We build low-voltage distribution cabinets and now buy in the hand-operated three-pole fuse switch disconnector that protects each large feeder. We want our own, used by trained electricians in indoor cabinets.

1. Duty: 690 V AC, 50 Hz, 630 A. It must break its rated load by hand; faults up to 120 kA are left to the fuses.
2. Fuses: three NH3 links to IEC 60269-2, with blades 6 x 32 mm, 150 mm overall, and bodies up to 75 mm wide and long and 76 mm high.
3. Cables: bare stranded conductors of 95 to 300 mm², without lugs. Fitters tighten to 20 N m.
4. Mounting: upright on a flat plate that has two M6 holes, 30 mm apart across and 25 mm along, on a diagonal. More may be drilled.
5. Room: 280 mm wide, 340 mm high, 160 mm deep.
6. Mass: at most 5.5 kg without fuses.
7. Hand force to open: at most 200 N when serviced, 400 N when the lubrication has gone. It must stand a 400 N push when closing and 200 N of leaning on it when open.
8. Isolation for work: a visible gap of at least 50 mm in each pole. Fuses are changed without tools, away from live parts.
9. Touch: a 12 mm finger reaches nothing live when closed, wired or opened for isolation.
10. Voltage can be tested at both ends of each fuse while closed, with 4 mm probes. The closed switch takes a seal wire.
11. Own loss at most 100 W at 630 A; fuses add up to 60 W each. Impulse withstand 8 kV, pollution degree 3.
12. Volume: 20,000 a year.

We have moulding, press, machining and assembly shops, and outside suppliers of castings, extrusions, springs, fasteners, plating, heat treatment, rubber and ceramics.

The designer's answer:

**Letting the fuse be the switch blade**

Two numbers shape the layout: 100 W of own loss and 200 N at the hand. The obvious arrangement is a knife switch in series with a fixed fuse holder. The other is to carry the fuses in a moving cover, so that their own blades make and break the circuit.

I budget 90 W. Each contact has about 100 mm of copper at 180 mm². Warm, that is 0.021 x 0.1 / 180 = 12 µΩ, or 4.6 W at 630 A, and 28 W for six. The other 62 W is shared by twelve joints: six cable clamps take 28 W, at 4.7 W or 12 µΩ each, and six softly sprung jaws 34 W, at 5.6 W or 14 µΩ each. A separate switch adds at least six more joints and brings the total to 118 W. The fuses therefore move. Lifting the cover off also takes them away from the live parts and leaves 86 mm of open air between the jaws of a pole.

The cover could pull straight out or swing. I estimate 150 N of jaw force on each face of a blade. With greased silver at a friction of 0.15, one jaw holds with 2 x 0.15 x 150 = 45 N. Six in a straight pull need 270 N, which is too much. With a hinge near the foot, the upper jaws lie 161 mm from the pivot, the lower ones 51 mm and the handle 252 mm. The hand then gives 3 x 45 x (161 + 51) / 252 = 114 N.

A fuse body may be 75 mm wide. At a pole pitch of 82.5 mm, 7.5 mm stays between the widest bodies for a pole wall. The housing comes to 250 mm wide.

**Copper, grip and cable**

Each contact is one stamping of 4 mm copper, silver plated, with strap, cable tongue and jaw together. Bolting a jaw to a strap would bring back the six joints I have just avoided. The strap is 45 mm wide, so 630 / 180 = 3.5 A/mm². The tongue narrows to 36 mm, but the cable takes over the current there. The two jaw leaves grip over 24 mm of blade and give 192 mm².

Copper alone is a poor spring when hot. A bow of 2 mm spring steel passes under the strap and presses both leaves. I count on it for about 105 of the 150 N. For that it is formed 4.7° past its working shape; 6° would bring the jaw to 180 N.

Bare cable calls for a box clamp: a frame round tongue and conductor, with an M12 screw and a pressure pad. At 20 N m the screw pushes with about 20 / (0.2 x 0.012) = 8.3 kN, and the frame carries all of it, so no plastic is squeezed. A steel frame is the usual thought, but a steel ring round one phase heats magnetically. It is also heavy. Each frame holds about 56 cm³, so six in steel at this size would add 1.7 kg and break the mass limit. I use aluminium 6061-T6, sawn from an extrusion and tinned, with a 12 mm floor and a 19 mm roof to give the thread its length.

**Getting rid of the arc**

The upper blades leave first and draw the arc. In open air it would burn towards the handle. I put a chute over each upper jaw with seven notched steel plates, 1.2 mm thick at 3 mm pitch. An arc split by seven plates has eight short gaps. At roughly 150 V of immediate recovery each, that is 1,200 V, against about 845 V across the first pole to clear (690 / √3 x √2 x 1.5). This is a sizing rule and no proof of breaking capacity.

A lid closes each chute on the handle's side. The gas leaves rearward into its own pole's channel and out through the slots of the top cap, which reaches 36.5 mm past the base to give it room.

**A cover that hangs on, yet lifts off**

The hinge pins are 10 mm round with flats 6 mm apart. The cover's forks have a 6.9 mm throat, so they pass the pins only near the flats. Fully open at 70°, a nose on each fork hooks behind a stop in the base and locks the cover on. Raised to about 58°, it lifts out forward and up at 45°. Loose hinge pins would be simpler to mould, but they need a tool, and isolation must not.

In that hanging position the lower blades are only about 14 mm from their jaws. The isolating position is therefore with the cover off.

The fuses hang by their grip lugs in Y-shaped slots. They enter above the seat and slide 12.5 mm down. Closing pushes them back up, so a sprung catch drops behind each upper lug. The clear window in front slides in two steps. At 6 mm it clicks and uncovers a probe hole at each end of the fuse; at 10 mm it lifts the catch.

**Fingers, walls and moulds**

With the cover off, sills in the base meet aprons on two snap-on guards, leaving only 8 mm slots for the blades. The caps have scored rings of 23 and 34 mm, cut out to suit the cable. The guards also lock the caps, so a cap cannot come off first.

At 20,000 a year, moulds pay for all the housing parts. They are glass-filled PA6 with a V0 rating; the windows are clear V0 polycarbonate. Walls stay mostly between 2 and 3.5 mm, with 0.6° of draft. Contacts, springs, pads and arc plates run at 120,000 to 420,000 a year and suit press tools. The clamp screws are cold headed. I buy the twelve 4.8 x 19 strap screws; the user buys the fuses.

**Order of assembly**

Run each clamp screw into its frame and rivet the pad on through the hole in the frame's floor. Slide frame and spring over the contact, seat the six sets in the base, screw them down and grease the jaws. Snap on both caps. Press the arc plates into the upper guard, add the lids, then latch on both guards. Lay the catches in the cover and snap the windows over them. For service, slide the three fuses into their seats; then hook the cover on at 58° and close it.

**Check against the brief**

- Breaking 630 A at 690 V, and 120 kA with fuses: to be tested. Breaking speed depends on the operator's hand, because no spring drives the cover, and cutting out a cable ring takes away some of the top cap's slots.
- NH3 fuses: met for the blades and lugs. The largest body is to be tested, because it swings past the upper apron with only about half a millimetre to spare.
- Cables: met for size, with 24 mm of clamp opening for the 23 mm or so of a stranded 300 mm² conductor. The 20 N m is to be tested: a narrow cable loads the middle of the frame's drilled floor. In a 10 mm floor, 8,300 x 37 / 4 over a section modulus of 330 mm³ would give 233 MPa, just under a yield of about 240. The floor is therefore 12 mm thick, for 233 x (10 / 12)² = 162 MPa.
- Mounting: met. Two of the six screw wells match the existing holes; four more holes must be drilled.
- Room: met, at 250 wide, 303.5 high over two small tabs on the top cap, and 144.3 deep over the handle.
- Mass: met, at 4.9 kg without fuses.
- Hand force: serviced, met on the estimated jaw force, at 114 N. Dry, at a friction of 0.45, jaws of 180 N would need 409 N and miss by 9 N. The springs are therefore set for 150 N, which gives 409 x 150 / 180 = 341 N: met on the same estimate, still to be measured on dry jaws. The service instructions must call for greasing. The softer jaws may run warmer: their share of the loss rises from 28 to as much as 28 x 180 / 150 = 34 W, and the total from 84 to 90 W.
- 400 N push: to be tested. The cover's tongues near the handle bear about 8 MPa.
- 200 N lean: to be tested. Forks 4.4 mm thick would see 70 MPa against a strength of about 100, and 80 to 90 MPa when a loaded cover is let fall onto its stops. They are therefore 6.6 mm thick, for 70 x 4.4 / 6.6 = 47 MPa when leaned on. A fall eases only with the root of the thickness, to 65 to 73 MPa, so the cover should be led down by hand.
- Staying on the pins: missed. A steady level pull of about 40 N during a hard rebound may draw the open cover off. A sprung latch must hold it on until a thumb frees it. The latch's place, spring and thumb piece have to be worked out; the model doesn't have it, and the switch can't be released without it. A drop with three fuses must prove both forks and latch.
- Isolating gap: met, 86 mm with the cover off. Fuses change without tools, away from live parts: met, as the window frees them by hand in the lifted-off cover.
- Touch: missed at the blade slots with the standard test finger; the rest is to be tested. With the jaws close behind the aprons, a 12 mm finger at the blade slots would stop only about 0.5 mm short of them. They stand 1 mm further back, which leaves 1.5 mm for a round tip. The standard jointed test finger is slimmer at its tip and goes about 7 mm into an 8 mm slot. The jaws start 2.7 mm behind the apron's face, so it would touch them. Before release the slots need shutters, or the jaws must move further back.
- Voltage test: met, but the blades lie 45 mm behind the window's face, so the probes must be long. A short one would show a live blade as dead, so a marking printed on the cover beside the probe holes must call for insulated probes whose 4 mm part is at least 50 mm long. The model has no such marking yet.
- Seal: met, by two eyed posts that reach through the cover.
- Own loss: to be tested against the 12 µΩ a joint, or 12 x 180 / 150 = 14 µΩ in the softer jaws. If heat took all the copper's 45 N, the spring's 105 N would leave the jaws at 28 x 180 / 105 = 48 W and the total at 104 W, a miss. The force that hot copper keeps must be worked out, and the spring's overbend raised to suit. With 60 W from each fuse, 270 W heats the housing; its temperature rise is still to be measured.
- 8 kV: to be tested. The springs come within 9.5 mm of the outer side face, and the strap screws end 14 mm above the plate in blind bosses. Pollution degree 3 isn't shown: the creepage paths, first those through the side vents, have to be worked out.
- Volume: the processes suit 20,000 a year.

design.py (build123d, millimetres) builds the pieces and their assembly, and ends with product, the parts list, where each made piece names the folder of its shop programs. Its other words: bodies: what moves as one, the first standing still; joins: how the copies of a body hold; joints: a tree, each at 0 in the pose drawn; holds_by: the pair that keeps a setting, or hand, or load; flexible: thin and springy; stops: copies that meet at the end of a range; couples: gears, screws, belts and cables; followers: pushed along until they touch; order: each copy with the way it comes from, and how far; show: about six seconds of the product at work; stands: false if it is held, hung or bolted down; mounted: what a wall, door or bench holds; set: formed after fitting; bends: pressed aside as the other moves; limbs: a latch, tab or flap that bends as part of its piece; yearly: how many are made in a year; spec: the ratings, loads, sizes and flows of such a product; turn: leaves its place by turning; tools: tool points with their payload. Part 1 of 2:

FILE: design.py
"""NH3 three-pole fuse switch disconnector, 630 A, 690 V, with box terminals, for a mounting plate.

Pieces are drawn lying on their back: x across the poles, y up from the middle of the fuses,
z forward from the mounting plate. WALL stands them upright.
"""
from math import copysign, cos, radians, sin, tan

from build123d import *


DRAFT, ROOT_R, PLAY, SIDE_PLAY = 0.6, 0.6, 0.2, 0.3
SLOPE = tan(radians(DRAFT))
PITCH = 82.5
POLES = (-PITCH, 0, PITCH)
DIVIDE = PITCH / 2
MIDDLE, TOP_END = 135, 165  # from the middle of the fuses down to the foot and up to the top

# Base
HALF, END, RIM = 125, 128.5, 91.5
SIDE_T, FLOOR_T, RIB_T = 2, 2.5, 2
INSIDE = HALF - SIDE_T
PLINTH, PLINTH_HALF, PLINTH_GAP, PLINTH_STEPS = 20, 100, 1, (3, 1)
FLOOR = PLINTH + FLOOR_T
SHELF_Y, PLINTH_STEP_Y, NOTCH_Y, NOTCH_Z = 34.5, 78.5, -46, 7
SEAM_END, SEAM_Z = 125.5, 66.5
VENT_W, VENT_L, FLUTE_W, FLUTE_DEEP = 2.6, 13, 3.6, 0.4
VENT_COLUMNS = [39.5 + 5.6 * i for i in range(8)]
VENT_ROWS = (-42.5, -26.5, -8.5, 8.5, 26.5, 42.5)
PORT_Y, PORT_COLUMNS, PORT_SIZE = 75, (29.5, 57.5, 67.5, 87.5), (6, 3.2)
EYE_Y, EYE_Z, EYE_D = 119, 75.5, 5
LATCH_Y, LATCH_W, LATCH_Z = 54.5, 6.5, 30
DIVIDE_T, KEY_Y, KEY_H, PLINTH_RIB_X = 3.5, 104, 4, 46  # pole walls at their root, their notches, inner plinth ribs
WELL_D, WELL_FLOOR, FIXING_D = 15, 3, 7  # for M6 screws with washers
FIXING_X, FIXING_Y = 30 / 2, 25 / 2  # the middle pair lies as on an NH3 base, the outer pairs on their poles
FIXINGS = [(x, y) for x in (-PITCH, PITCH) for y in (-FIXING_Y, FIXING_Y)] + [(-FIXING_X, -FIXING_Y), (FIXING_X, FIXING_Y)]

# Hinge. Fully open, the cover is locked on its pins; raised to HOOK_ON, it lifts out at LIFT from upright
PIVOT_Y, PIVOT_Z, OPEN, HOOK_ON, LIFT = -104, 73.5, 70, 58, 45
PIN_D, PIN_FLATS = 10, 6
FORK_X, FORK_END, TAIL_W, PRONG_W, PRONG_FACE = 115.8, -46, 25.5, 15, 11
NOSE = [(-15, -TAIL_W), (-18, -28), (-22, -19), (-22, -10)]  # the open fork, from the pivot along and across its way out
FORK_R, RELIEF_R = 20, 8  # in the fork's back and at the root of its nose, which are in tension when the cover lands on its stops
MOUTH = [(0, 3.2), (-4, 3.2), (-23, 11), (-23, -15.5), (-3, -3.7), (0, -3.7)]
POCKET_X, POCKET_T, POCKET_END = FORK_X - 0.6, 3.7, -116.5
SHOULDER_H, STOP_Y, STOP_T, STOP_Z, STOP_LEAD = 7.5, PIVOT_Y + 6.5, 18, 56.8, 18

# NH3 fuse link to IEC 60269-2 / DIN 43620; sold separately, and fitted because its blades are the moving contacts
BLADE_T, BLADE_H, BLADE_L, BLADE_Z = 6, 32, 150, 56
BODY_W, BODY_UNDER, BODY_H, BODY_R = 71, 14, 72, 6
LUG_GAP, LUG_T, LUG_H, NECK_W, NECK_H, HEAD_W = 62, 3, 10, 6, 4, 20
BODY_L, PLATE_SCREW_D, PLATE_SCREW_GAP = 74, 7, 48
NECK_Z = BLADE_Z + 60
LUG_IN, LUG_OUT = LUG_GAP / 2, LUG_GAP / 2 + LUG_T
LUG_SCATTER, HEAD_MOST = 3, 25  # the cover takes lugs 65.5 to 70.5 over all, with heads 18 to 25 wide

# Contact (half-hard, 180 mm2 up to the tongue, where the cable takes over) and its spring; a bend is (angle, straight length after it)
STRAP_T, STRAP_W, TONGUE_W, STRAP_Z, STRAP_END = 4, 45, 36, 29, 122
STRAP_TOP = STRAP_Z + STRAP_T
EAR_Y, EAR_W, EAR_L, EAR_R = 79.5, 56, 19, 3
SCREW_GAP, SCREW_HOLE, SCREW_L, PILOT_D, PILOT_DEEP, BOSS_D = 24, 5.3, 19, 3.8, 16, 9.8
JAW_Y, JAW_W, JAW_R, JAW_SLOPE = 43, 24, 4, 60  # 3 further out than on an NH3 base, so that a body of 75 x 75 x 76 swings clear of the aprons, and a finger stops short
JAW_SHIFT = 1.5  # all jaws stand so much higher than the fuse, whose upper rear corner rises as it swings
JAW_INWARD = (STRAP_W - BLADE_T) / 2 + JAW_R - (2 * JAW_R + STRAP_T) * (1 - cos(radians(JAW_SLOPE)))
JAW_BENDS = [(90, 6.5), (JAW_SLOPE, JAW_INWARD / sin(radians(JAW_SLOPE))), (-JAW_SLOPE, 14), (-25, 7.2)]
HORN_RISE, HORN_L = 5.5, 12  # the tips rise away from the fuse and lead the arc into its chute
SPRING_T, SPRING_W, SPRING_R, SPRING_FLAT, SPRING_SLOPE = 2, 20, 8, 46, 55
SPRING_Y, SPRING_Z = JAW_Y + JAW_W / 2, STRAP_Z - PLAY - SPRING_T
SPRING_INWARD = (SPRING_FLAT - BLADE_T) / 2 + SPRING_R - STRAP_T - (2 * SPRING_R + SPRING_T) * (1 - cos(radians(SPRING_SLOPE)))
SPRING_BENDS = [(90, 8.5), (SPRING_SLOPE, SPRING_INWARD / sin(radians(SPRING_SLOPE))), (-SPRING_SLOPE, 2.5), (-20, 2.5)]
SPRING_PRELOAD, JAW_PRELOAD = 4.7, 0.3  # degrees of overbend: the empty jaw closes to 4.8, and presses on a blade with about 150 N a side

# Box terminal for 95 to 300 mm2, tightened to 20 N m, centres 210 apart as on an NH3 base
TERMINAL_Y, CABLE_ROOM = 105, 24
PAD_T, PAD_L, PAD_FLAT, PAD_R, PAD_ANGLE, PAD_WING = 3, 28, 18, 4.5, 30, 6
PAD_HOLE, PAD_SINK, PAD_GROOVE, PAD_GROOVE_Y = 6.3, 9.3, (12, 1), 10
PAD_Z = STRAP_TOP + CABLE_ROOM
FRAME_L, FRAME_SIDE, FRAME_FLOOR, FRAME_ROOF, FRAME_IN = 30, 7.7, 12, 19, TONGUE_W + 1
FRAME_Z = STRAP_Z - FRAME_FLOOR
RECESS_Z, RECESS_WALL = FRAME_Z - SIDE_PLAY, 2.2
RECESS_X, RECESS_Y = FRAME_IN / 2 + FRAME_SIDE + SIDE_PLAY, FRAME_L / 2 + SIDE_PLAY
ROOF_Z = PAD_Z + PAD_T
FRAME_H = ROOF_Z + FRAME_ROOF - FRAME_Z
CLAMP_TRAVEL = CABLE_ROOM - PAD_R * (1 - cos(radians(PAD_ANGLE))) - PAD_WING * sin(radians(PAD_ANGLE))
CLAMP_D, CLAMP_PITCH, CLAMP_L, KEY_AF, KEY_DEEP = 12, 1.75, 30, 6, 8
TIP_D, TIP_L, TIP_HEAD, TAP_DRILL = 6, 2.8, 8.4, 10.2

# Guards
GUARD_T, UPPER_GUARD_END, LOWER_GUARD_END = 2, 145, 126.5
APRON_T, APRON_Z, HOOD_Z, APRON_RIB_X, APRON_RIB_L = 1.6, 54, 83, 32, 7
JAW_BACK = 1  # extra air behind the aprons, which keeps a round 12 mm fingertip 1.5 short of the jaws
APRON_Y = JAW_Y - PLAY / 2 - JAW_BACK - APRON_T
UPPER_APRON, LOWER_APRON = (APRON_Y + JAW_SHIFT, 0.2), (APRON_Y - JAW_SHIFT, 2.5)  # its face, and how far it leans back from HOOD_Z
GUARD_TOP, GUARD_HALF = RIM + GUARD_T, INSIDE - PLAY / 2
SEAL_X, SEAL_Y, SEAL_TOP, SEAL_EYE_Z, SEAL_EYE_D = 102, 76, 140.5, 138, 2
SOCKET, SOCKET_SIZE, SOCKET_H, SOCKET_PITCH = (13, 82), (7, 12.5), 20, 5.5
LEAD_Y, LEAD_H = 56, 10
LABEL, DIMPLE_Y, DIMPLE_D = (79, 113, 107, 120), 116, 7
SLOT_W, SLOT_END, LOWER_SLOT_END, LAP = 8, 82, 87, 8
LEG_T, LEG_W, LEG_BARB, KNEE_Z, CLICK_T, CLICK_W, CLICK_BEAD = 3.2, 7.4, 1.2, 60, 1.4, 6, 1

# Arc chutes
CHUTE_HALF, CHUTE_IN, CHUTE_MOUTH, CHUTE_END, CHUTE_TOP, FLUE_HALF = 16.5, 12.2, 14.2, 103.5, 116.5, 11.3
ARC_T, ARC_W, ARC_L, ARC_R, ARC_Y = 1.2, 27, 46.5, 0.8, 44.5
ARC_THROAT, ARC_NOTCH, ARC_BARB = 8, 36.5, 0.3
ARC_RIGHT = [(ARC_THROAT / 2, ARC_NOTCH - 4), (ARC_THROAT / 2 + 0.5, 0), (ARC_W / 2 - 1, 0), (ARC_W / 2, 2), (ARC_W / 2, 4),
             (ARC_W / 2 + ARC_BARB, 5.5), (ARC_W / 2, 6.2), (ARC_W / 2, ARC_L)]
ARC_OUTLINE = [(0, ARC_NOTCH), *ARC_RIGHT, *[(-x, y) for x, y in reversed(ARC_RIGHT)]]
ARC_LEVELS = [GUARD_TOP + 0.7 + 3 * i for i in range(7)]
LID_Y, LID_Z, LID_T, LID_BARB, LID_BARB_W = CHUTE_END - 2, (RIM + CHUTE_TOP) / 2, 2.5, 0.7, 6

# Caps
CAP_T, CAP_STEP, CAP_STEP_Z = 2, 5.5, 72
CAP_SLOT, CAP_SLOT_X, CAP_SLOT_ROWS = (13, 2.2), 9, (33, 47.5, 58, 67.5)
PANEL_W, PANEL_Z, PANEL_ARCH_R, PANEL_ARCH_TOP, SCORE = 42, 10, 26.5, 82.5, 1
CAP_TAB_X, CAP_TAB_Z, CAP_TAB_H = 30, 31, 3.5
CABLE_HOLES, CABLE_WEB = [(23, 40.5), (34, 43.5)], 0.8  # (across, from the mounting plate) for 95 to 150 and 185 to 300 mm2
HOOK_W, HOOK_T, HOOK_NOSE, HOOK_Y = 6, 1.5, 4, 121
CAP_TONGUE_X = PLINTH_RIB_X - RIB_T / 2 - PLAY - HOOK_W
TOP_LEAD, BOTTOM_LEAD = 23, 17.5  # lead-in of the barbs; the top cap's longer arms take a higher barb
HOOK_X, TIE_X, TIE_Z = 115, 33, 77
TIE_Y, TIE_T, TIE_LUG = 110, 2.7, 3
LEDGE_Z, CLICK_Z = TIE_Z + HOOK_NOSE, TIE_Z + 0.5

# Cover; the points of its side profile are (y, z)
COVER_HALF, COVER_T, CHEEK_IN = 123.5, 2.5, 120.5
BACK, FRONT, FOOT, CHIN, KINK = 95.5, 133.5, -92.5, -86.5, 60
BROW = 126  # the scoop's lip ends below the bar, so that the mould can open
BAR_Y, BAR_Z, BAR_D, BAR_BORE, BAR_BORE_DEEP = 140, 136, 16.5, 6.5, 35
BAR_RIBS, BAR_RIB_PITCH, BAR_RIB_T = 40, 5.9, 3.2
CHIN_ARC = [(FOOT + 0.3, 115), (-90.5, 124), (CHIN, FRONT)]
FACE_ARC = [(KINK, FRONT), (94, 140), (132.5, 143)]
SADDLE_ARC = [(BAR_Y + 1.5, BAR_Z - 8), (130, 112.5), (BROW, BACK)]
SCOOP_HALF, SCOOP_Y = 86, 95
SCOOP_ARC = [(SCOOP_Y, 141), (108, 118), (113, BACK + COVER_T)]
PAST_Y, PAST_Z = BAR_Y + BAR_D, BAR_Z + BAR_D  # clear of the cover
CHEEK_COLUMNS = [98.3 + 5 * i for i in range(7)]
CHEEK_VENT_ENDS = (-89.5, -89.5, -89.5, -89.5, -88.5, -87.5, -85.5)
CHEEK_FLUTE_Y, CHEEK_FLUTE_DEEP, CHEEK_VENT_Y = 51, 1.2, -59.5
ROSES, ROSE_D, ROSE_EYE, SPOKE_T = [(87, 106.5), (-51.5, 106.5)], 13.5, 7.5, 1.2
KEYHOLE_D, PADLOCK_X, PADLOCK_L, PADLOCK_LEAN = 9, -29, 19, 12.5
SKIRT_X, SKIRT_Y, SKIRT_Z, INNER_BACK = 122.4, 48, 70, BACK + 6
DETENT_Y, DETENT_Z, DETENT_H = VENT_ROWS[-1], VENT_COLUMNS[-1], 0.9
VIEW_HALF, VIEW_LOW, VIEW_HIGH, GUIDE_T = 18, -82, 48, 2.3
SEAT_T, SEAT_SLOT, FUSE_SLIDE = 2.5, 7, 12.5
SEAT_TOP = NECK_Z + NECK_H - PLAY
SEAT_Z = SEAT_TOP - SEAT_T

# Window and fuse catch
PANE_HALF, PANE_T, PANE_HIGH, TAB_Y, TAB_R, RING_D, RING_H = 21, 2, 57, 62, 7, 11, (2, 0.6)
PANE_Z = FRONT - PANE_T
PROBE_D, PROBE_LOW, PROBE_HIGH = 4.5, -47.5, 66  # for 4 mm test probes
PROBE_SLIDE, SLIDE = 6, 10  # the pane clicks in with the probe holes open; pushed on to its stop, it frees the fuse
CLIP_L, CLIP_T, CLIP_ROWS, BARB, FINGER_Y, FINGER_L, FINGER_T, PIP_D = 8, 1.4, (6, -63), 0.8, -28, 4, 1.8, 2.4
CATCH_Y, LEDGE_Y, RAIL, LEAF, LEAF_T, LEAF_END = 10.5, 17.5, (15.8, 17.6), (10.3, 15), 1, 33.7
LEAF_Z = NECK_Z + LUG_H
PAWL_X, PAWL_HEEL, PAWL_H, PAWL_Y, PAWL_END = 5, (7.5, 12.5), 1.4, LUG_OUT + 0.9, VIEW_HIGH - 2 * PLAY
PAWL_SLOPE, RAMP, RAMP_ANGLE, RAMP_LIFT = 6.5, (13.4, 15.1), 50, 3.4

STANDING, HANGING = (Align.CENTER, Align.CENTER, Align.MIN), (Align.CENTER, Align.CENTER, Align.MAX)
STATIONS = [Location((x, JAW_SHIFT, 0), (0, 0, turn)) for turn in (0, 180) for x in POLES]  # three upper contacts, three lower


def span(x0, x1, y0, y1, mode=Mode.ADD):
    """A rectangle by its edges."""
    with Locations(((x0 + x1) / 2, (y0 + y1) / 2)):
        Rectangle(abs(x1 - x0), abs(y1 - y0), mode=mode)


def drafted(x0, x1, y0, y1, root, tip, mode=Mode.ADD):
    """A rib or pocket that has these edges at the height root and narrows by the draft toward tip."""
    solid = Solid.extrude_taper(Face.make_rect(abs(x1 - x0), abs(y1 - y0)), (0, 0, abs(tip - root)), DRAFT)
    add(solid.moved(Location(((x0 + x1) / 2, (y0 + y1) / 2, root), (0 if tip > root else 180, 0, 0))), mode=mode)


def each_pole(y=0):
    return Locations([(x, y) for x in POLES])


def bent_section(flat, bends, radius, thick, under):
    """A symmetric section of bent strip, whose flat middle has its underside at the height under."""
    with BuildSketch(Plane.XZ) as section:
        with BuildLine():
            tips = []
            for side in (-1, 1):
                z = under + thick * (1 + side) / 2
                run = Line((0, z), (flat / 2, z))
                for angle, length in bends:
                    arc = JernArc(run @ 1, run % 1, radius + thick / 2 - side * copysign(thick / 2, angle), angle)
                    run = Line(arc @ 1, arc @ 1 + (arc % 1) * length)
                tips.append(run @ 1)
            Line(*tips)
            Line((0, under), (0, under + thick))
        make_face()
        mirror(about=Plane.YZ)
    return section.sketch


def into_right_side(cuts, half):
    """Stands cuts that were drawn in side view on the right side face, pointing inward."""
    return cuts.moved(Plane.YZ.offset(-half).location).mirror(Plane.YZ)


def side_openings():
    """Flutes, vents and windows of the base's right wall."""
    with BuildPart() as cuts:
        with BuildSketch():
            with Locations([(0, z) for z in VENT_COLUMNS]):
                Rectangle(2 * MIDDLE, FLUTE_W)
            with Locations((-LATCH_Y, 0), (LATCH_Y, 0)):
                span(-LATCH_W / 2, LATCH_W / 2, PLINTH - 1, FLOOR + 1)
        extrude(amount=FLUTE_DEEP, taper=40)
        with BuildSketch():
            with Locations([(y, z) for y in VENT_ROWS for z in VENT_COLUMNS]):
                SlotOverall(VENT_L, VENT_W)
            with Locations([(y, z) for y in (-PORT_Y, PORT_Y) for z in PORT_COLUMNS]):
                Rectangle(*PORT_SIZE)
            with Locations((-EYE_Y, EYE_Z), (EYE_Y, EYE_Z)):
                Circle(EYE_D / 2)
            with Locations((-LATCH_Y, 0), (LATCH_Y, 0)):
                span(-LATCH_W / 2, LATCH_W / 2, FLOOR, LATCH_Z)
        extrude(amount=SIDE_T + 1.5)
    return into_right_side(cuts.part, HALF)


def hinge_shafts():
    """The shafts behind the right hinge's pin, shoulder and stop, open through the floor."""
    with BuildPart() as shafts:
        drafted(POCKET_X, SKIRT_X, STOP_Y + 3, STOP_Y + STOP_T - RIB_T, PLINTH, STOP_Z - 4)
        split(bisect_by=Plane(Location((0, PIVOT_Y, PIVOT_Z), (LIFT, 0, 0))).offset(-TAIL_W - 3), keep=Keep.BOTTOM)
        drafted(POCKET_X - 0.5, INSIDE + 0.5, PIVOT_Y - PIN_D / 2 - 0.7, PIVOT_Y + PIN_D / 2 + 0.7, PLINTH, PIVOT_Z + PIN_D / 2)
        drafted(POCKET_X - 0.8, INSIDE + 0.8, POCKET_END - 1, PIVOT_Y - PIN_D / 2 + PLAY, PLINTH, RIM - SIDE_T)
    return shafts.part


def hinge_bridges():
    """What spans the right hinge pocket: the pin with its flats, and a shoulder and a ramped stop, between which the fork turns and slides."""
    side, turned = Plane.YZ.offset(POCKET_X - 1), Location((PIVOT_Y, PIVOT_Z), LIFT)
    root, tip = Vector(NOSE[0]), Vector(NOSE[1])
    with BuildPart() as bridges:
        drafted(POCKET_X - 1, INSIDE + 1, STOP_Y, STOP_Y + STOP_T, FLOOR, STOP_Z)
        add(hinge_shafts(), mode=Mode.SUBTRACT)
        split(bisect_by=Plane(Location((0, STOP_Y + STOP_T, STOP_Z), (STOP_LEAD, 0, 0))), keep=Keep.BOTTOM)
        drafted(POCKET_X - 1, INSIDE + 1, POCKET_END + 0.5, PIVOT_Y - PIN_D / 2 - 0.9, RIM - SHOULDER_H, RIM)
        with BuildSketch(side), Locations(turned):
            Polygon((END, -TAIL_W), (END, PRONG_W + PLAY), (-END, PRONG_W + PLAY), root + (tip - root) * 4, root)
        extrude(amount=HALF, both=True, mode=Mode.SUBTRACT)
        with BuildSketch(side), Locations(turned):
            Circle(PIN_D / 2)
            Rectangle(2 * PIN_D, PIN_FLATS, mode=Mode.INTERSECT)
        extrude(amount=INSIDE - POCKET_X + 2)
    return bridges.part


def make_base():
    with BuildPart() as base:
        # Right half: floor and side wall, stepped for the caps
        with BuildSketch(Plane.YZ):
            span(-END, END, PLINTH, SEAM_Z)
            span(-SEAM_END, SEAM_END, SEAM_Z, RIM)
        extrude(amount=HALF)
        drafted(-5, INSIDE, -END - 5, END + 5, RIM, FLOOR, Mode.SUBTRACT)
        # Pole wall, notched for the guards' keys and the caps' rims; windows for the caps' hooks
        drafted(DIVIDE - DIVIDE_T / 2, DIVIDE + DIVIDE_T / 2, 0.7 - END, END - 0.7, FLOOR, RIM)
        roots = base.edges().filter_by(Axis.Y).filter_by_position(Axis.Z, FLOOR - 1, FLOOR + 1)
        fillet(roots.filter_by_position(Axis.X, 1, HALF), ROOT_R)
        for s in (-1, 1):
            drafted(DIVIDE - 5, DIVIDE + 5, s * (KEY_Y - PLAY / 2), s * (KEY_Y + RIB_T + PLAY / 2), RIM, RIM - KEY_H - PLAY, Mode.SUBTRACT)
            drafted(DIVIDE - 5, DIVIDE + 5, s * (SEAM_END - PLAY), s * END, RIM, RIM - CAP_T - PLAY, Mode.SUBTRACT)
            with Locations((HOOK_X, s * HOOK_Y)):
                drafted(-HOOK_W / 2 - 0.5, HOOK_W / 2 + 0.5, 0, -s * (HOOK_NOSE + SIDE_PLAY), PLINTH, FLOOR, Mode.SUBTRACT)
            # Sill, which with the guard's aprons shuts the contacts off from the fuse bays
            with Locations((0, JAW_SHIFT + s * (JAW_Y - PLAY / 2))):
                drafted(-1, CHEEK_IN - COVER_T, 0, -s * (RECESS_WALL + JAW_BACK), FLOOR, APRON_Z - PLAY)
        # Plinth: a stepped wall and a rib, both notched, then cross ribs and two shelves
        lower, upper = PLINTH_STEPS
        for y0, y1, out in (-END, -PLINTH_STEP_Y, lower), (-PLINTH_STEP_Y - 1, PLINTH_STEP_Y + 1, 0), (PLINTH_STEP_Y, END, upper):
            drafted(PLINTH_HALF + out - RIB_T, PLINTH_HALF + out, y0, y1, PLINTH, PLINTH_GAP)
        drafted(PLINTH_RIB_X - RIB_T / 2, PLINTH_RIB_X + RIB_T / 2, -END, END, PLINTH, 0)
        drafted(0, HALF, -PLINTH_STEP_Y - RIB_T, NOTCH_Y, 0, NOTCH_Z, Mode.SUBTRACT)
        drafted(-1, PLINTH_HALF + lower, -PLINTH_STEP_Y - FLOOR_T, -PLINTH_STEP_Y, PLINTH, PLINTH_GAP)
        for y, reach in (SHELF_Y, HALF - 0.5), (TERMINAL_Y, PLINTH_HALF - 5):
            with Locations((0, -y), (0, y)):
                drafted(-1, reach, -RIB_T / 2, RIB_T / 2, PLINTH, 0)
        # Hinge pocket, whose inner wall carries the pin's other end
        root = POCKET_X + (RIM - FLOOR) * SLOPE
        drafted(root - POCKET_T, root, POCKET_END, STOP_Y + STOP_T + 1, FLOOR, RIM)
        add(hinge_shafts(), mode=Mode.SUBTRACT)
        add(hinge_bridges())
        add(side_openings(), mode=Mode.SUBTRACT)
        mirror(about=Plane.YZ)
        # Contact seats. A pocket round the frame and walls beside ears and tongue take the key's torque; ribs flank the spring
        with Locations(STATIONS):
            with Locations((0, TERMINAL_Y)):
                x, y = RECESS_X + RECESS_WALL, RECESS_Y + RECESS_WALL
                drafted(-x, x, -y, y, FLOOR, STRAP_TOP)
                drafted(-x, x, -y, y, PLINTH, RECESS_Z - FLOOR_T)  # the floor steps into the plinth, to stay thick enough to fill
                drafted(-RECESS_X, RECESS_X, -RECESS_Y, RECESS_Y, STRAP_TOP, RECESS_Z, Mode.SUBTRACT)
                drafted(-x - 1, x + 1, -y - 1, 1 - RECESS_Y, STRAP_TOP, STRAP_Z, Mode.SUBTRACT)
                drafted(-(TONGUE_W + PLAY) / 2, (TONGUE_W + PLAY) / 2, 0, y + 1, STRAP_TOP, STRAP_Z, Mode.SUBTRACT)
            with Locations((0, EAR_Y)), GridLocations(EAR_W + RECESS_WALL, 0, 2, 1):
                drafted(-RECESS_WALL / 2, RECESS_WALL / 2, -EAR_L / 2, EAR_L / 2, FLOOR, STRAP_TOP)
            with Locations((0, SPRING_Y)), GridLocations(0, SPRING_W + 2 * SIDE_PLAY + RIB_T, 1, 2):
                drafted(-STRAP_W / 2, STRAP_W / 2, -RIB_T / 2, RIB_T / 2, FLOOR, STRAP_Z)
            with Locations((0, SPRING_Y)), GridLocations(SCREW_GAP, 0, 2, 1):
                drafted(-1, 1, -SPRING_W / 2 - 1, SPRING_W / 2 + 1, FLOOR, SPRING_Z)
            with Locations((-SCREW_GAP / 2, EAR_Y, FLOOR), (SCREW_GAP / 2, EAR_Y, FLOOR)):
                Cone(BOSS_D / 2 + 0.1, BOSS_D / 2, STRAP_Z - FLOOR, align=STANDING)
                Cone(BOSS_D / 2, BOSS_D / 2 + 0.1, PILOT_DEEP + FLOOR_T - STRAP_Z + FLOOR, align=HANGING)
                with Locations((0, 0, STRAP_Z - FLOOR)):
                    Cone(PILOT_D / 2, PILOT_D / 2 + PILOT_DEEP * SLOPE, PILOT_DEEP, align=HANGING, mode=Mode.SUBTRACT)
        # Wells for the fixing screws
        with BuildSketch():
            with Locations(FIXINGS):
                Circle(WELL_D / 2 + SIDE_T)
        extrude(amount=PLINTH, taper=-1)
        with BuildSketch(Plane.XY.offset(WELL_FLOOR)):
            with Locations(FIXINGS):
                Circle(WELL_D / 2)
        extrude(amount=FLOOR, taper=-1, mode=Mode.SUBTRACT)
        with Locations(FIXINGS):
            Hole(FIXING_D / 2, FLOOR)
    return base.part


def make_contact():
    with BuildPart() as contact:
        with BuildSketch(Plane.XY.offset(STRAP_Z)):
            span(-STRAP_W / 2, STRAP_W / 2, JAW_Y, EAR_Y)
            span(-TONGUE_W / 2, TONGUE_W / 2, EAR_Y, STRAP_END)
            with Locations((0, EAR_Y)):
                RectangleRounded(EAR_W, EAR_L, EAR_R)
                with GridLocations(SCREW_GAP, 0, 2, 1):
                    Circle(SCREW_HOLE / 2, mode=Mode.SUBTRACT)
        extrude(amount=STRAP_T)
        # NH3 jaw, as it sits on the 6 mm blade; it is coated with contact grease
        extrude(Pos(Y=SPRING_Y) * bent_section(STRAP_W, JAW_BENDS, JAW_R, STRAP_T, STRAP_Z), JAW_W / 2, both=True)
        end = contact.faces().sort_by(Axis.Y)[0]
        chamfer(end.edges().group_by(Axis.Z)[-1], HORN_RISE, HORN_L, reference=end)
    return contact.part


def make_jaw_spring():
    with BuildPart() as spring:
        extrude(bent_section(SPRING_FLAT, SPRING_BENDS, SPRING_R, SPRING_T, 0), SPRING_W / 2, both=True)
    return spring.part


def frame_section():
    with BuildSketch(Plane.XZ) as section:
        span(-FRAME_IN / 2 - FRAME_SIDE, FRAME_IN / 2 + FRAME_SIDE, 0, FRAME_H)
        chamfer(section.vertices().group_by(Axis.Y)[-1], 12)
        fillet(section.vertices(), 2)
        with Locations((0, (STRAP_Z + ROOF_Z) / 2 - FRAME_Z)):
            RectangleRounded(FRAME_IN, ROOF_Z - STRAP_Z, 0.5, mode=Mode.SUBTRACT)
    return section.sketch


def make_terminal_frame():
    # Aluminium, because a steel ring round one phase would heat at 630 A
    with BuildPart() as frame:
        extrude(frame_section(), FRAME_L / 2, both=True)
        with Locations((0, 0, FRAME_H)):
            Hole(CLAMP_D / 2, FRAME_ROOF)
            Hole(TAP_DRILL / 2)  # through the floor, for the spindle that rivets the pad on
    return frame.part


def make_pressure_pad():
    with BuildPart() as pad:
        extrude(bent_section(PAD_FLAT, [(-PAD_ANGLE, PAD_WING)], PAD_R, PAD_T, 0), PAD_L / 2, both=True)
        with Locations(Rot(180, 0, 0)):
            CounterSinkHole(PAD_HOLE / 2, PAD_SINK / 2, counter_sink_angle=90)
        with BuildSketch(), GridLocations(0, 2 * PAD_GROOVE_Y, 1, 2):
            Rectangle(*PAD_GROOVE)
        extrude(amount=0.2, mode=Mode.SUBTRACT)
    return pad.part


def make_clamp_screw():
    with BuildPart() as screw:
        with BuildSketch(Plane.XZ):
            Polygon((0, -TIP_L), (TIP_HEAD / 2, -TIP_L), (TIP_D / 2, (TIP_HEAD - TIP_D) / 2 - TIP_L), (TIP_D / 2, 0),
                    (CLAMP_D / 2, 0), (CLAMP_D / 2, CLAMP_L), (0, CLAMP_L))
        revolve(axis=Axis.Z)
        with BuildSketch(Plane.XY.offset(CLAMP_L)):
            RegularPolygon(KEY_AF / 2, 6, major_radius=False)
        extrude(amount=-KEY_DEEP, mode=Mode.SUBTRACT)
    return screw.part


def make_arc_plate():
    with BuildPart() as plate:
        with BuildSketch() as outline:
            Polygon(ARC_OUTLINE)
            fillet(outline.vertices(), ARC_R)
        extrude(amount=ARC_T)
    return plate.part


def fuse_bay(start, lean):
    """The room before a guard's front edge, which the fuses swing past."""
    with BuildPart() as bay:
        with BuildSketch(Plane.YZ):
            Polygon((0, HOOD_Z), (start, HOOD_Z), (start + lean, GUARD_TOP), (0, GUARD_TOP))
        extrude(amount=HALF, both=True)
    return bay.part


def click_leg():
    """The leg at a guard's far end; its bead, ramped both ways, clicks behind a rib of the cap and pulls out again."""
    face = SEAM_END - PLAY
    with BuildPart() as leg:
        with BuildSketch(Plane.YZ):
            Polygon((face, RIM), (face - CLICK_T, RIM), (face - CLICK_T + PLAY, CLICK_Z), (face - PLAY, CLICK_Z),
                    (face + CLICK_BEAD, LEDGE_Z - 1.5), (face + CLICK_BEAD, LEDGE_Z - 1.1), (face, LEDGE_Z + PLAY))
        extrude(amount=DIVIDE)
        drafted(TIE_X - CLICK_W / 2, TIE_X + CLICK_W / 2, 0, END, RIM, TIE_Z, Mode.INTERSECT)
    return leg.part


def guard(start, lean, end):
    """What both guards share. For wiring, the two latches are pressed in through the base's sides and the guard pulls off forward."""
    inner, outer, catch = POCKET_X - LEG_T, INSIDE - 0.7, LATCH_Z - PLAY
    back, thinner, lap = start + APRON_T, (HOOD_Z - APRON_Z) * SLOPE, (DIVIDE_T + PLAY) / 2
    with BuildPart() as part:
        # Latch leg, cranked behind the cover's skirt
        with BuildSketch(Plane.XZ.offset(-LATCH_Y)):
            Polygon((POCKET_X, RIM), (inner, RIM), (inner + 0.3, KNEE_Z - 1.5), (outer - 2.7, KNEE_Z - 6.5), (outer - 2.3, FLOOR + 0.5),
                    (outer - 0.5, FLOOR + 0.5), (outer + LEG_BARB, catch - 1.5), (outer + LEG_BARB, catch), (outer, catch),
                    (outer, KNEE_Z - 5), (POCKET_X, KNEE_Z))
        extrude(amount=LEG_W, both=True)
        drafted(0, END, LATCH_Y - LEG_W / 2, LATCH_Y + LEG_W / 2, RIM, FLOOR, Mode.INTERSECT)
        with BuildSketch(Plane.XY.offset(RIM)):
            span(0, POCKET_X, start, end)
        extrude(amount=GUARD_T)
        # Ribbed apron down to the base's sill, slotted for the blades
        with BuildSketch(Plane.YZ):
            Polygon((start, GUARD_TOP), (start, HOOD_Z), (start + thinner, APRON_Z), (back - thinner, APRON_Z), (back, HOOD_Z),
                    (back + lean, GUARD_TOP))
        extrude(amount=PITCH + APRON_RIB_X)
        with each_pole(), GridLocations(2 * APRON_RIB_X, 0, 2, 1):
            drafted(-RIB_T / 2, RIB_T / 2, start - (RIM - HOOD_Z) * SLOPE, start + APRON_RIB_L, RIM, APRON_Z)
        with each_pole():
            drafted(-(SLOT_W + PLAY) / 2, (SLOT_W + PLAY) / 2, 0, SLOT_END, APRON_Z, RIM, Mode.SUBTRACT)
        # Two ribs lap the pole wall, and a key between them lies in its notch
        with Locations((DIVIDE, 0)):
            drafted(-lap - 1.2, lap + 1.2, start + 0.5, SEAM_END - PLAY, RIM, RIM - LAP)
            drafted(-lap, lap, 0, END, APRON_Z, RIM, Mode.SUBTRACT)
            drafted(-lap, lap, KEY_Y, KEY_Y + RIB_T, RIM, RIM - KEY_H)
        # A rib drops behind the lug of the cap's tie, so that the cap comes off only after the guard
        drafted(TIE_X - RIB_T / 2, TIE_X + RIB_T / 2, TIE_Y, TIE_Y + LAP, RIM, TIE_Z + SIDE_PLAY)
        add(click_leg())
        add(fuse_bay(start, lean), mode=Mode.SUBTRACT)
        split(bisect_by=Plane.YZ)
        mirror(about=Plane.YZ)
    return part.part


def chute_rooms():
    """The insides of the three arc chutes: a mouth for the lid, and a tapered groove for the whole length of each plate."""
    head, flare = ARC_Y + ARC_L, ARC_L * SLOPE
    with BuildPart() as rooms:
        with Locations([Location((x, 0, 0), (-90, 0, 0)) for x in POLES]):
            drafted(-CHUTE_IN, CHUTE_IN, -GUARD_TOP, GUARD_T - CHUTE_TOP, CHUTE_END, ARC_Y)
            drafted(-CHUTE_MOUTH, CHUTE_MOUTH, -GUARD_TOP, GUARD_T - CHUTE_TOP, CHUTE_END, head)
            for z in ARC_LEVELS:
                drafted(-ARC_W / 2 - flare, ARC_W / 2 + flare, flare - z, -z - ARC_T - flare, head, ARC_Y)
    return rooms.part


def flues():
    """Each chute is open at the rear: to its jaw, and beyond the plates to its own pole's channel, which vents through the top cap."""
    with BuildPart() as openings:
        with each_pole():
            drafted(-FLUE_HALF, FLUE_HALF, ARC_Y, LID_Y + PLAY / 2, RIM, GUARD_TOP + 1)
    return openings.part


def make_upper_guard():
    with BuildPart() as part:
        add(guard(*UPPER_APRON, UPPER_GUARD_END))
        with BuildSketch(Plane.XY.offset(RIM)):
            span(-GUARD_HALF, GUARD_HALF, SKIRT_Y + 2, UPPER_GUARD_END)
        extrude(amount=GUARD_T)
        # Posts with an eye for a seal wire; a web braces each on its chute
        with Locations((-SEAL_X, SEAL_Y), (SEAL_X, SEAL_Y)):
            drafted(-2, 2, -3.3, 3.3, GUARD_TOP, SEAL_TOP)
            drafted(-6, 6, -1.5, 1.5, GUARD_TOP, FRONT - COVER_T)
            with Locations((0, 0, SEAL_EYE_Z)):
                Cylinder(SEAL_EYE_D / 2, 4, rotation=(0, 90, 0), mode=Mode.SUBTRACT)
        fillet(part.edges().filter_by(Axis.X).group_by(Axis.Z)[-1], 2)
        # Chutes, each with a blade slot and a window for its lid's barb
        with each_pole():
            drafted(-CHUTE_HALF, CHUTE_HALF, sum(UPPER_APRON), CHUTE_END, GUARD_TOP, CHUTE_TOP)
            drafted(-SLOT_W / 2, SLOT_W / 2, 0, SLOT_END, CHUTE_TOP, RIM, Mode.SUBTRACT)
            drafted(-LID_BARB_W / 2 - 0.5, LID_BARB_W / 2 + 0.5, LID_Y - LID_T, LID_Y + PLAY / 2, CHUTE_TOP, LID_Z, Mode.SUBTRACT)
        add(chute_rooms(), mode=Mode.SUBTRACT)
        add(flues(), mode=Mode.SUBTRACT)
    return part.part


def make_chute_lid():
    # It shuts the chute on the handle's side, and its two ribs keep the plates down
    x, y = CHUTE_MOUTH - PLAY, LID_Z - GUARD_TOP - PLAY
    with BuildPart() as lid:
        drafted(-x, x, -y, y, 0, LID_Y - ARC_Y - ARC_L)
        drafted(RIB_T - x, x - RIB_T, -CHUTE_HALF, CHUTE_HALF, LID_Y - ARC_Y - ARC_L, LID_T, Mode.SUBTRACT)
        with BuildSketch(Plane.YZ):
            Polygon((y - 1, 0), (y + LID_BARB, 0), (y + LID_BARB, 0.8), (y - PLAY, LID_T))
            mirror(about=Plane.YZ)
        extrude(amount=LID_BARB_W / 2, both=True)
    return lid.part


def make_lower_guard():
    with BuildPart() as part:
        add(guard(*LOWER_APRON, LOWER_GUARD_END))
        # Blade slots with lead-in ribs, and a twin socket post beside each
        with each_pole():
            drafted(-SLOT_W / 2, SLOT_W / 2, 0, LOWER_SLOT_END, GUARD_TOP, RIM, Mode.SUBTRACT)
            with GridLocations(SLOT_W + RIB_T + 1, 0, 2, 1):
                drafted(-RIB_T / 2, RIB_T / 2, LEAD_Y, SLOT_END, GUARD_TOP, GUARD_TOP + LEAD_H)
        with BuildSketch(Plane.XY.offset(GUARD_TOP)), each_pole(), Locations(SOCKET):
            RectangleRounded(*SOCKET_SIZE, 2.5)
        extrude(amount=SOCKET_H, taper=DRAFT)
        with each_pole(), Locations((*SOCKET, GUARD_TOP + SOCKET_H / 2)), GridLocations(0, SOCKET_PITCH, 1, 2):
            Cone(1.5, 1.7, SOCKET_H, mode=Mode.SUBTRACT)
        # Field for a circuit label, and a dimple
        with BuildSketch(Plane.XY.offset(GUARD_TOP)):
            span(*LABEL)
            with Locations((0, DIMPLE_Y)):
                Circle(DIMPLE_D / 2)
        extrude(amount=-0.5, mode=Mode.SUBTRACT)
    return part.part


def hook_windows(end):
    """The openings over a cap's two barbs and two lugs."""
    x = HOOK_W / 2 + 1
    with BuildPart() as windows:
        with Locations((-HOOK_X, FLOOR), (HOOK_X, FLOOR)):
            drafted(-x, x, -HOOK_NOSE, (end - HOOK_Y) * SLOPE, end, HOOK_Y - PLAY / 2)
        with Locations((-TIE_X, 0), (TIE_X, 0)):
            drafted(-x, x, TIE_Z - (end - TIE_Y) * SLOPE, LEDGE_Z + (end - SEAM_END) * SLOPE, end, TIE_Y - PLAY / 2)
    return windows.part


def cable_scores(end):
    """Rings scored inside a cap's panels; the one that suits the cable leaves no room for a finger beside it."""
    with BuildPart() as scores:
        for across, y in CABLE_HOLES:
            with BuildSketch(Plane.XY.offset(end - CAP_T)), each_pole(y):
                Circle(across / 2)
                Circle(across / 2 - SCORE, mode=Mode.SUBTRACT)
            extrude(amount=CAP_T - CABLE_WEB)
    return scores.part


def cap(end, lead):
    """An end cap; here z runs out along the poles to end, and y forward from the mounting plate."""
    low = end - CAP_STEP
    with BuildPart() as part:
        # Stepped shell, whose rim follows the base's seam
        drafted(-HALF, HALF, 0, RIM, SEAM_END, low)
        drafted(-HALF, HALF, 0, CAP_STEP_Z, SEAM_END, end)
        drafted(CAP_T - HALF, HALF - CAP_T, CAP_T, RIM - CAP_T, SEAM_END, low - CAP_T, Mode.SUBTRACT)
        drafted(CAP_T - HALF, HALF - CAP_T, CAP_T, CAP_STEP_Z - CAP_T, SEAM_END, end - CAP_T, Mode.SUBTRACT)
        fillet(part.edges().group_by(Axis.Z)[-2], ROOT_R)
        drafted(-HALF - 5, HALF + 5, -5, SEAM_Z + PLAY, SEAM_END, END, Mode.SUBTRACT)
        # Pole walls, and tongues behind the base's floor, between its ribs and clear of the breakouts
        with GridLocations(PITCH, 0, 2, 1):
            drafted(-0.9, 0.9, 1, CAP_STEP_Z - 1, end - 1, END + PLAY)
            drafted(-0.9, 0.9, CAP_STEP_Z - CAP_T, RIM - 1, low - 1, END + PLAY)
        with Locations((0, PLINTH + (end - END - 5) * SLOPE)), GridLocations(2 * CAP_TONGUE_X, 0, 2, 1):
            drafted(-HOOK_W, HOOK_W, -FLOOR_T, 0, end - 1, END - LAP)
        # Ribs that keep fingers from coming in through the open sides of the plinth
        with GridLocations(PLINTH_HALF + HALF, 0, 2, 1):
            drafted(-0.9, 0.9, 1, PLINTH - HOOK_NOSE, end - 1, END + PLAY)
        # Two snap hooks, pressed free from the open sides of the plinth
        with Locations((-HOOK_X, FLOOR), (HOOK_X, FLOOR)):
            drafted(-HOOK_W / 2, HOOK_W / 2, -HOOK_T, HOOK_T + (end - HOOK_Y) * SLOPE, end - 1, HOOK_Y - HOOK_NOSE)
            with Locations(Location((0, 0.6, HOOK_Y - HOOK_NOSE), (lead, 0, 0))):
                Box(HOOK_W + 1, HOOK_NOSE, HOOK_NOSE + 2, align=(Align.CENTER, Align.MAX, Align.MIN), mode=Mode.SUBTRACT)
        # Two ties, whose lugs the guard locks, and two ribs for the guard's beads
        with GridLocations(2 * TIE_X, 0, 2, 1):
            drafted(-HOOK_W / 2, HOOK_W / 2, TIE_Z - TIE_T, TIE_Z + TIE_LUG, low - 1, TIE_Y - TIE_LUG)
            drafted(-RIB_T / 2, RIB_T / 2, LEDGE_Z - 0.5, RIM - 1, low - 1, SEAM_END)
        add(hook_windows(end), mode=Mode.SUBTRACT)
        # Vent slots and corner openings
        with BuildSketch(Plane.XY.offset(end)), each_pole(), Locations([(s * CAP_SLOT_X, y) for s in (-1, 1) for y in CAP_SLOT_ROWS]):
            SlotOverall(*CAP_SLOT)
        with BuildSketch(Plane.XY.offset(low)), Locations((-HOOK_X, TIE_Z), (HOOK_X, TIE_Z)):
            span(-HOOK_W / 2, HOOK_W / 2, -HOOK_NOSE, 0)
        extrude(amount=-CAP_T, mode=Mode.SUBTRACT)
        add(cable_scores(end), mode=Mode.SUBTRACT)
        # Scores round the whole panels, which come out only under a further shroud
        with BuildSketch(Plane.XY.offset(end)), each_pole():
            span(-PANEL_W / 2, PANEL_W / 2, PANEL_Z, CAP_STEP_Z)
            span(SCORE - PANEL_W / 2, PANEL_W / 2 - SCORE, PANEL_Z + SCORE, CAP_STEP_Z, Mode.SUBTRACT)
        with BuildSketch(Plane.XY.offset(low)):
            with each_pole(PANEL_ARCH_TOP - PANEL_ARCH_R):
                Circle(PANEL_ARCH_R)
                Circle(PANEL_ARCH_R - SCORE, mode=Mode.SUBTRACT)
            span(-HALF, HALF, CAP_STEP_Z, RIM, Mode.INTERSECT)
        extrude(amount=-SCORE, mode=Mode.SUBTRACT)
        with each_pole(CAP_STEP_Z), GridLocations(PANEL_W - SCORE, 0, 2, 1):
            drafted(-0.6 * SCORE, 0.6 * SCORE, -SCORE, SCORE, end, low, Mode.SUBTRACT)
    return part.part


def make_top_cap():
    with BuildPart() as part:
        add(cap(TOP_END, TOP_LEAD))
        with Locations((-CAP_TAB_X, CAP_TAB_Z), (CAP_TAB_X, CAP_TAB_Z)):
            drafted(-1.2, 1.2, -2, 2, TOP_END, TOP_END + CAP_TAB_H)
    return part.part


def make_bottom_cap():
    return cap(MIDDLE, BOTTOM_LEAD)


def spoked(r0, r1, turn):
    """Three sectors of a ring between three spokes."""
    Circle(r1)
    Circle(r0, mode=Mode.SUBTRACT)
    with PolarLocations(r1 / 2 + 0.5, 3, turn):
        Rectangle(r1, SPOKE_T, mode=Mode.SUBTRACT)


def cheek_openings():
    """Flutes, vents, spoked bosses and the handle's bore in the cover's right cheek."""
    with BuildPart() as cuts:
        with BuildSketch(), Locations([((CHEEK_FLUTE_Y + CHEEK_VENT_Y - 5) / 2, z) for z in CHEEK_COLUMNS]):
            SlotOverall(CHEEK_FLUTE_Y - CHEEK_VENT_Y + 5, VENT_W - PLAY)
        extrude(amount=CHEEK_FLUTE_DEEP, taper=30)
        with Locations(ROSES):
            Cylinder(ROSE_D / 2, 5, mode=Mode.SUBTRACT)
        with BuildSketch():
            with Locations(ROSES):
                Circle(ROSE_D / 2 + 1)
                Circle(ROSE_D / 2, mode=Mode.SUBTRACT)
                Circle(ROSE_EYE / 2 + 1)
            with Locations((BAR_Y, BAR_Z)):
                spoked(BAR_BORE / 2 + 1.2, BAR_D / 2 - 1.5, 90)
        extrude(amount=CHEEK_FLUTE_DEEP)
        with BuildSketch(), Locations(ROSES):
            spoked(1.8, ROSE_EYE / 2, 60)
        extrude(amount=COVER_HALF - FORK_X + 0.5)
        with BuildSketch():
            for z, y in zip(CHEEK_COLUMNS, CHEEK_VENT_ENDS):
                with Locations(((CHEEK_VENT_Y + y) / 2, z)):
                    SlotOverall(CHEEK_VENT_Y - y, VENT_W)
        extrude(amount=COVER_HALF - FORK_X + 0.5, taper=1)
        with BuildSketch(), Locations((BAR_Y, BAR_Z)):
            Circle(BAR_BORE / 2)
        extrude(amount=BAR_BORE_DEEP, taper=DRAFT)
    return into_right_side(cuts.part, COVER_HALF)


def scoop(wall):
    """The finger room behind the handle, with so much wall round it."""
    with BuildPart() as part:
        with BuildSketch(Plane.YZ):
            with BuildLine():
                arc = ThreePointArc([(y - 0.8 * wall, z - wall) for y, z in SCOOP_ARC])
                Polyline(arc @ 1, (PAST_Y, BACK + COVER_T - wall), (PAST_Y, PAST_Z), (SCOOP_Y - COVER_T, PAST_Z), arc @ 0)
            make_face()
        extrude(amount=HALF, both=True)
        drafted(-SCOOP_HALF - wall, SCOOP_HALF + wall, 0, PAST_Y, PAST_Z, RIM, Mode.INTERSECT)
    return part.part


def cover_room():
    """The hollow of the cover, without its ribs; the cheeks are thicker at the hinge."""
    with BuildPart() as room:
        drafted(-CHEEK_IN, CHEEK_IN, FORK_END, PAST_Y, BACK, PAST_Z)
        drafted(-FORK_X, FORK_X, -END, 0, BACK, PAST_Z)
        with BuildSketch(Plane.YZ):
            with BuildLine():
                chin = ThreePointArc(*[(y + COVER_T, z - 1) for y, z in CHIN_ARC[:2]], (CHIN + 1, FRONT - COVER_T))
                face = ThreePointArc([(min(y, BAR_Y - 10), z - COVER_T) for y, z in FACE_ARC])
                Line(chin @ 1, face @ 0)
                Polyline(face @ 1, (BAR_Y - 4, BAR_Z - 2), (BAR_Y + 10, BAR_Z - 2), (BAR_Y + 10, BACK), (FOOT - 1, BACK),
                         (FOOT - 1, INNER_BACK), (FOOT + COVER_T, INNER_BACK), chin @ 0)
            make_face()
        extrude(amount=HALF, both=True, mode=Mode.INTERSECT)
    return room.part


def handle():
    """The right half of the ribbed bar, along x: a channel between the arms, a tube over each arm."""
    with BuildPart() as bar:
        with BuildSketch(Plane.YZ):
            Circle(BAR_D / 2 - 1)
            Polygon((3.7, 0), (3.4, -9), (9, -9), (9, 9), (3.4, 9), mode=Mode.SUBTRACT)
            Polygon((-3.4, -9), (0.5, -9), (0.2, 4), (-3.1, 4), mode=Mode.SUBTRACT)
        extrude(amount=SCOOP_HALF)
        with BuildSketch(Plane.XY):
            with Locations([((i + 0.5) * BAR_RIB_PITCH, 0) for i in range(BAR_RIBS // 2)]):
                Trapezoid(BAR_RIB_T, BAR_D / 2, 88, align=(Align.CENTER, Align.MIN))
            span(SCOOP_HALF, COVER_HALF, 0, BAR_BORE / 2 + 2.3)
            span(COVER_HALF - 3, COVER_HALF, 0, BAR_D / 2)
        revolve(axis=Axis.X)
    return bar.part


def skirt():
    """Vented skirt inside the base's wall; its slit-off tongue clicks into a vent and keeps the empty cover shut."""
    with BuildPart() as part:
        drafted(CHEEK_IN, SKIRT_X, FORK_END - 1, DETENT_Y - 7, BACK, SKIRT_Z)
        drafted(CHEEK_IN, SKIRT_X, DETENT_Y - 5, SKIRT_Y, BACK, SKIRT_Z + 5)
        with BuildSketch(Plane.YZ.offset(CHEEK_IN)), Locations([(y, z) for y in VENT_ROWS[1:-1] for z in VENT_COLUMNS[-2:]]):
            SlotOverall(VENT_L, VENT_W)
        extrude(amount=SKIRT_X - CHEEK_IN, mode=Mode.SUBTRACT)
        with BuildSketch(Plane.XZ.offset(-DETENT_Y)), Locations((SKIRT_X, DETENT_Z)):
            Polygon((-0.4, -2), (DETENT_H, -0.4), (DETENT_H, 0.6), (-0.4, 2))
        extrude(amount=3, both=True)
    return part.part


def hinge_fork():
    """The hinge lug, which runs on into the skirt: a round prong, a flared mouth, and a tail whose nose hooks behind the base's stop."""
    root, foot, back = FORK_END - PIVOT_Y, FOOT - PIVOT_Y, BACK - PIVOT_Z
    turned = Rot(0, 0, LIFT - OPEN)
    heel = (turned * Pos(PRONG_FACE, PRONG_W)).position
    relief = Vector(NOSE[0]) + (Vector(NOSE[1]) - NOSE[0]).normalized().rotate(Axis.Z, 90) * RELIEF_R
    with BuildPart() as fork:
        with BuildSketch(Plane.YZ.offset(FORK_X)), Locations((PIVOT_Y, PIVOT_Z)):
            with Locations(turned):
                Circle(TAIL_W)
                span(0, TAIL_W, -TAIL_W, PRONG_W, Mode.INTERSECT)
                Polygon((0, 0), (0, -TAIL_W), *NOSE)
                Circle(PRONG_W)
            Polygon((0, 2 - TAIL_W), (root, SKIRT_Z - PIVOT_Z), (root, back), (foot, back), (heel.X, heel.Y))
            with Locations(turned):
                Circle(PIN_D / 2 + PLAY, mode=Mode.SUBTRACT)
                Polygon(MOUTH, mode=Mode.SUBTRACT)
                with Locations(relief):
                    Circle(RELIEF_R, mode=Mode.SUBTRACT)
        extrude(amount=SKIRT_X - FORK_X)
        fillet(fork.edges().filter_by(Axis.X).sort_by_distance((FORK_X, PIVOT_Y + heel.X, PIVOT_Z + heel.Y))[0], 1)
        fillet(fork.edges().filter_by(Axis.X).sort_by_distance((FORK_X, STOP_Y + STOP_T, STOP_Z))[0], FORK_R)
        drafted(FORK_X, SKIRT_X, -MIDDLE, 0, BACK, FLOOR, Mode.INTERSECT)
    return fork.part


def pane_outline(grow):
    span(-PANE_HALF - grow, PANE_HALF + grow, CHIN - 5 * grow, PANE_HIGH + grow)
    with Locations((0, PANE_HIGH)):
        SlotCenterToCenter(2 * (TAB_Y - PANE_HIGH), 2 * (TAB_R + grow), rotation=90)
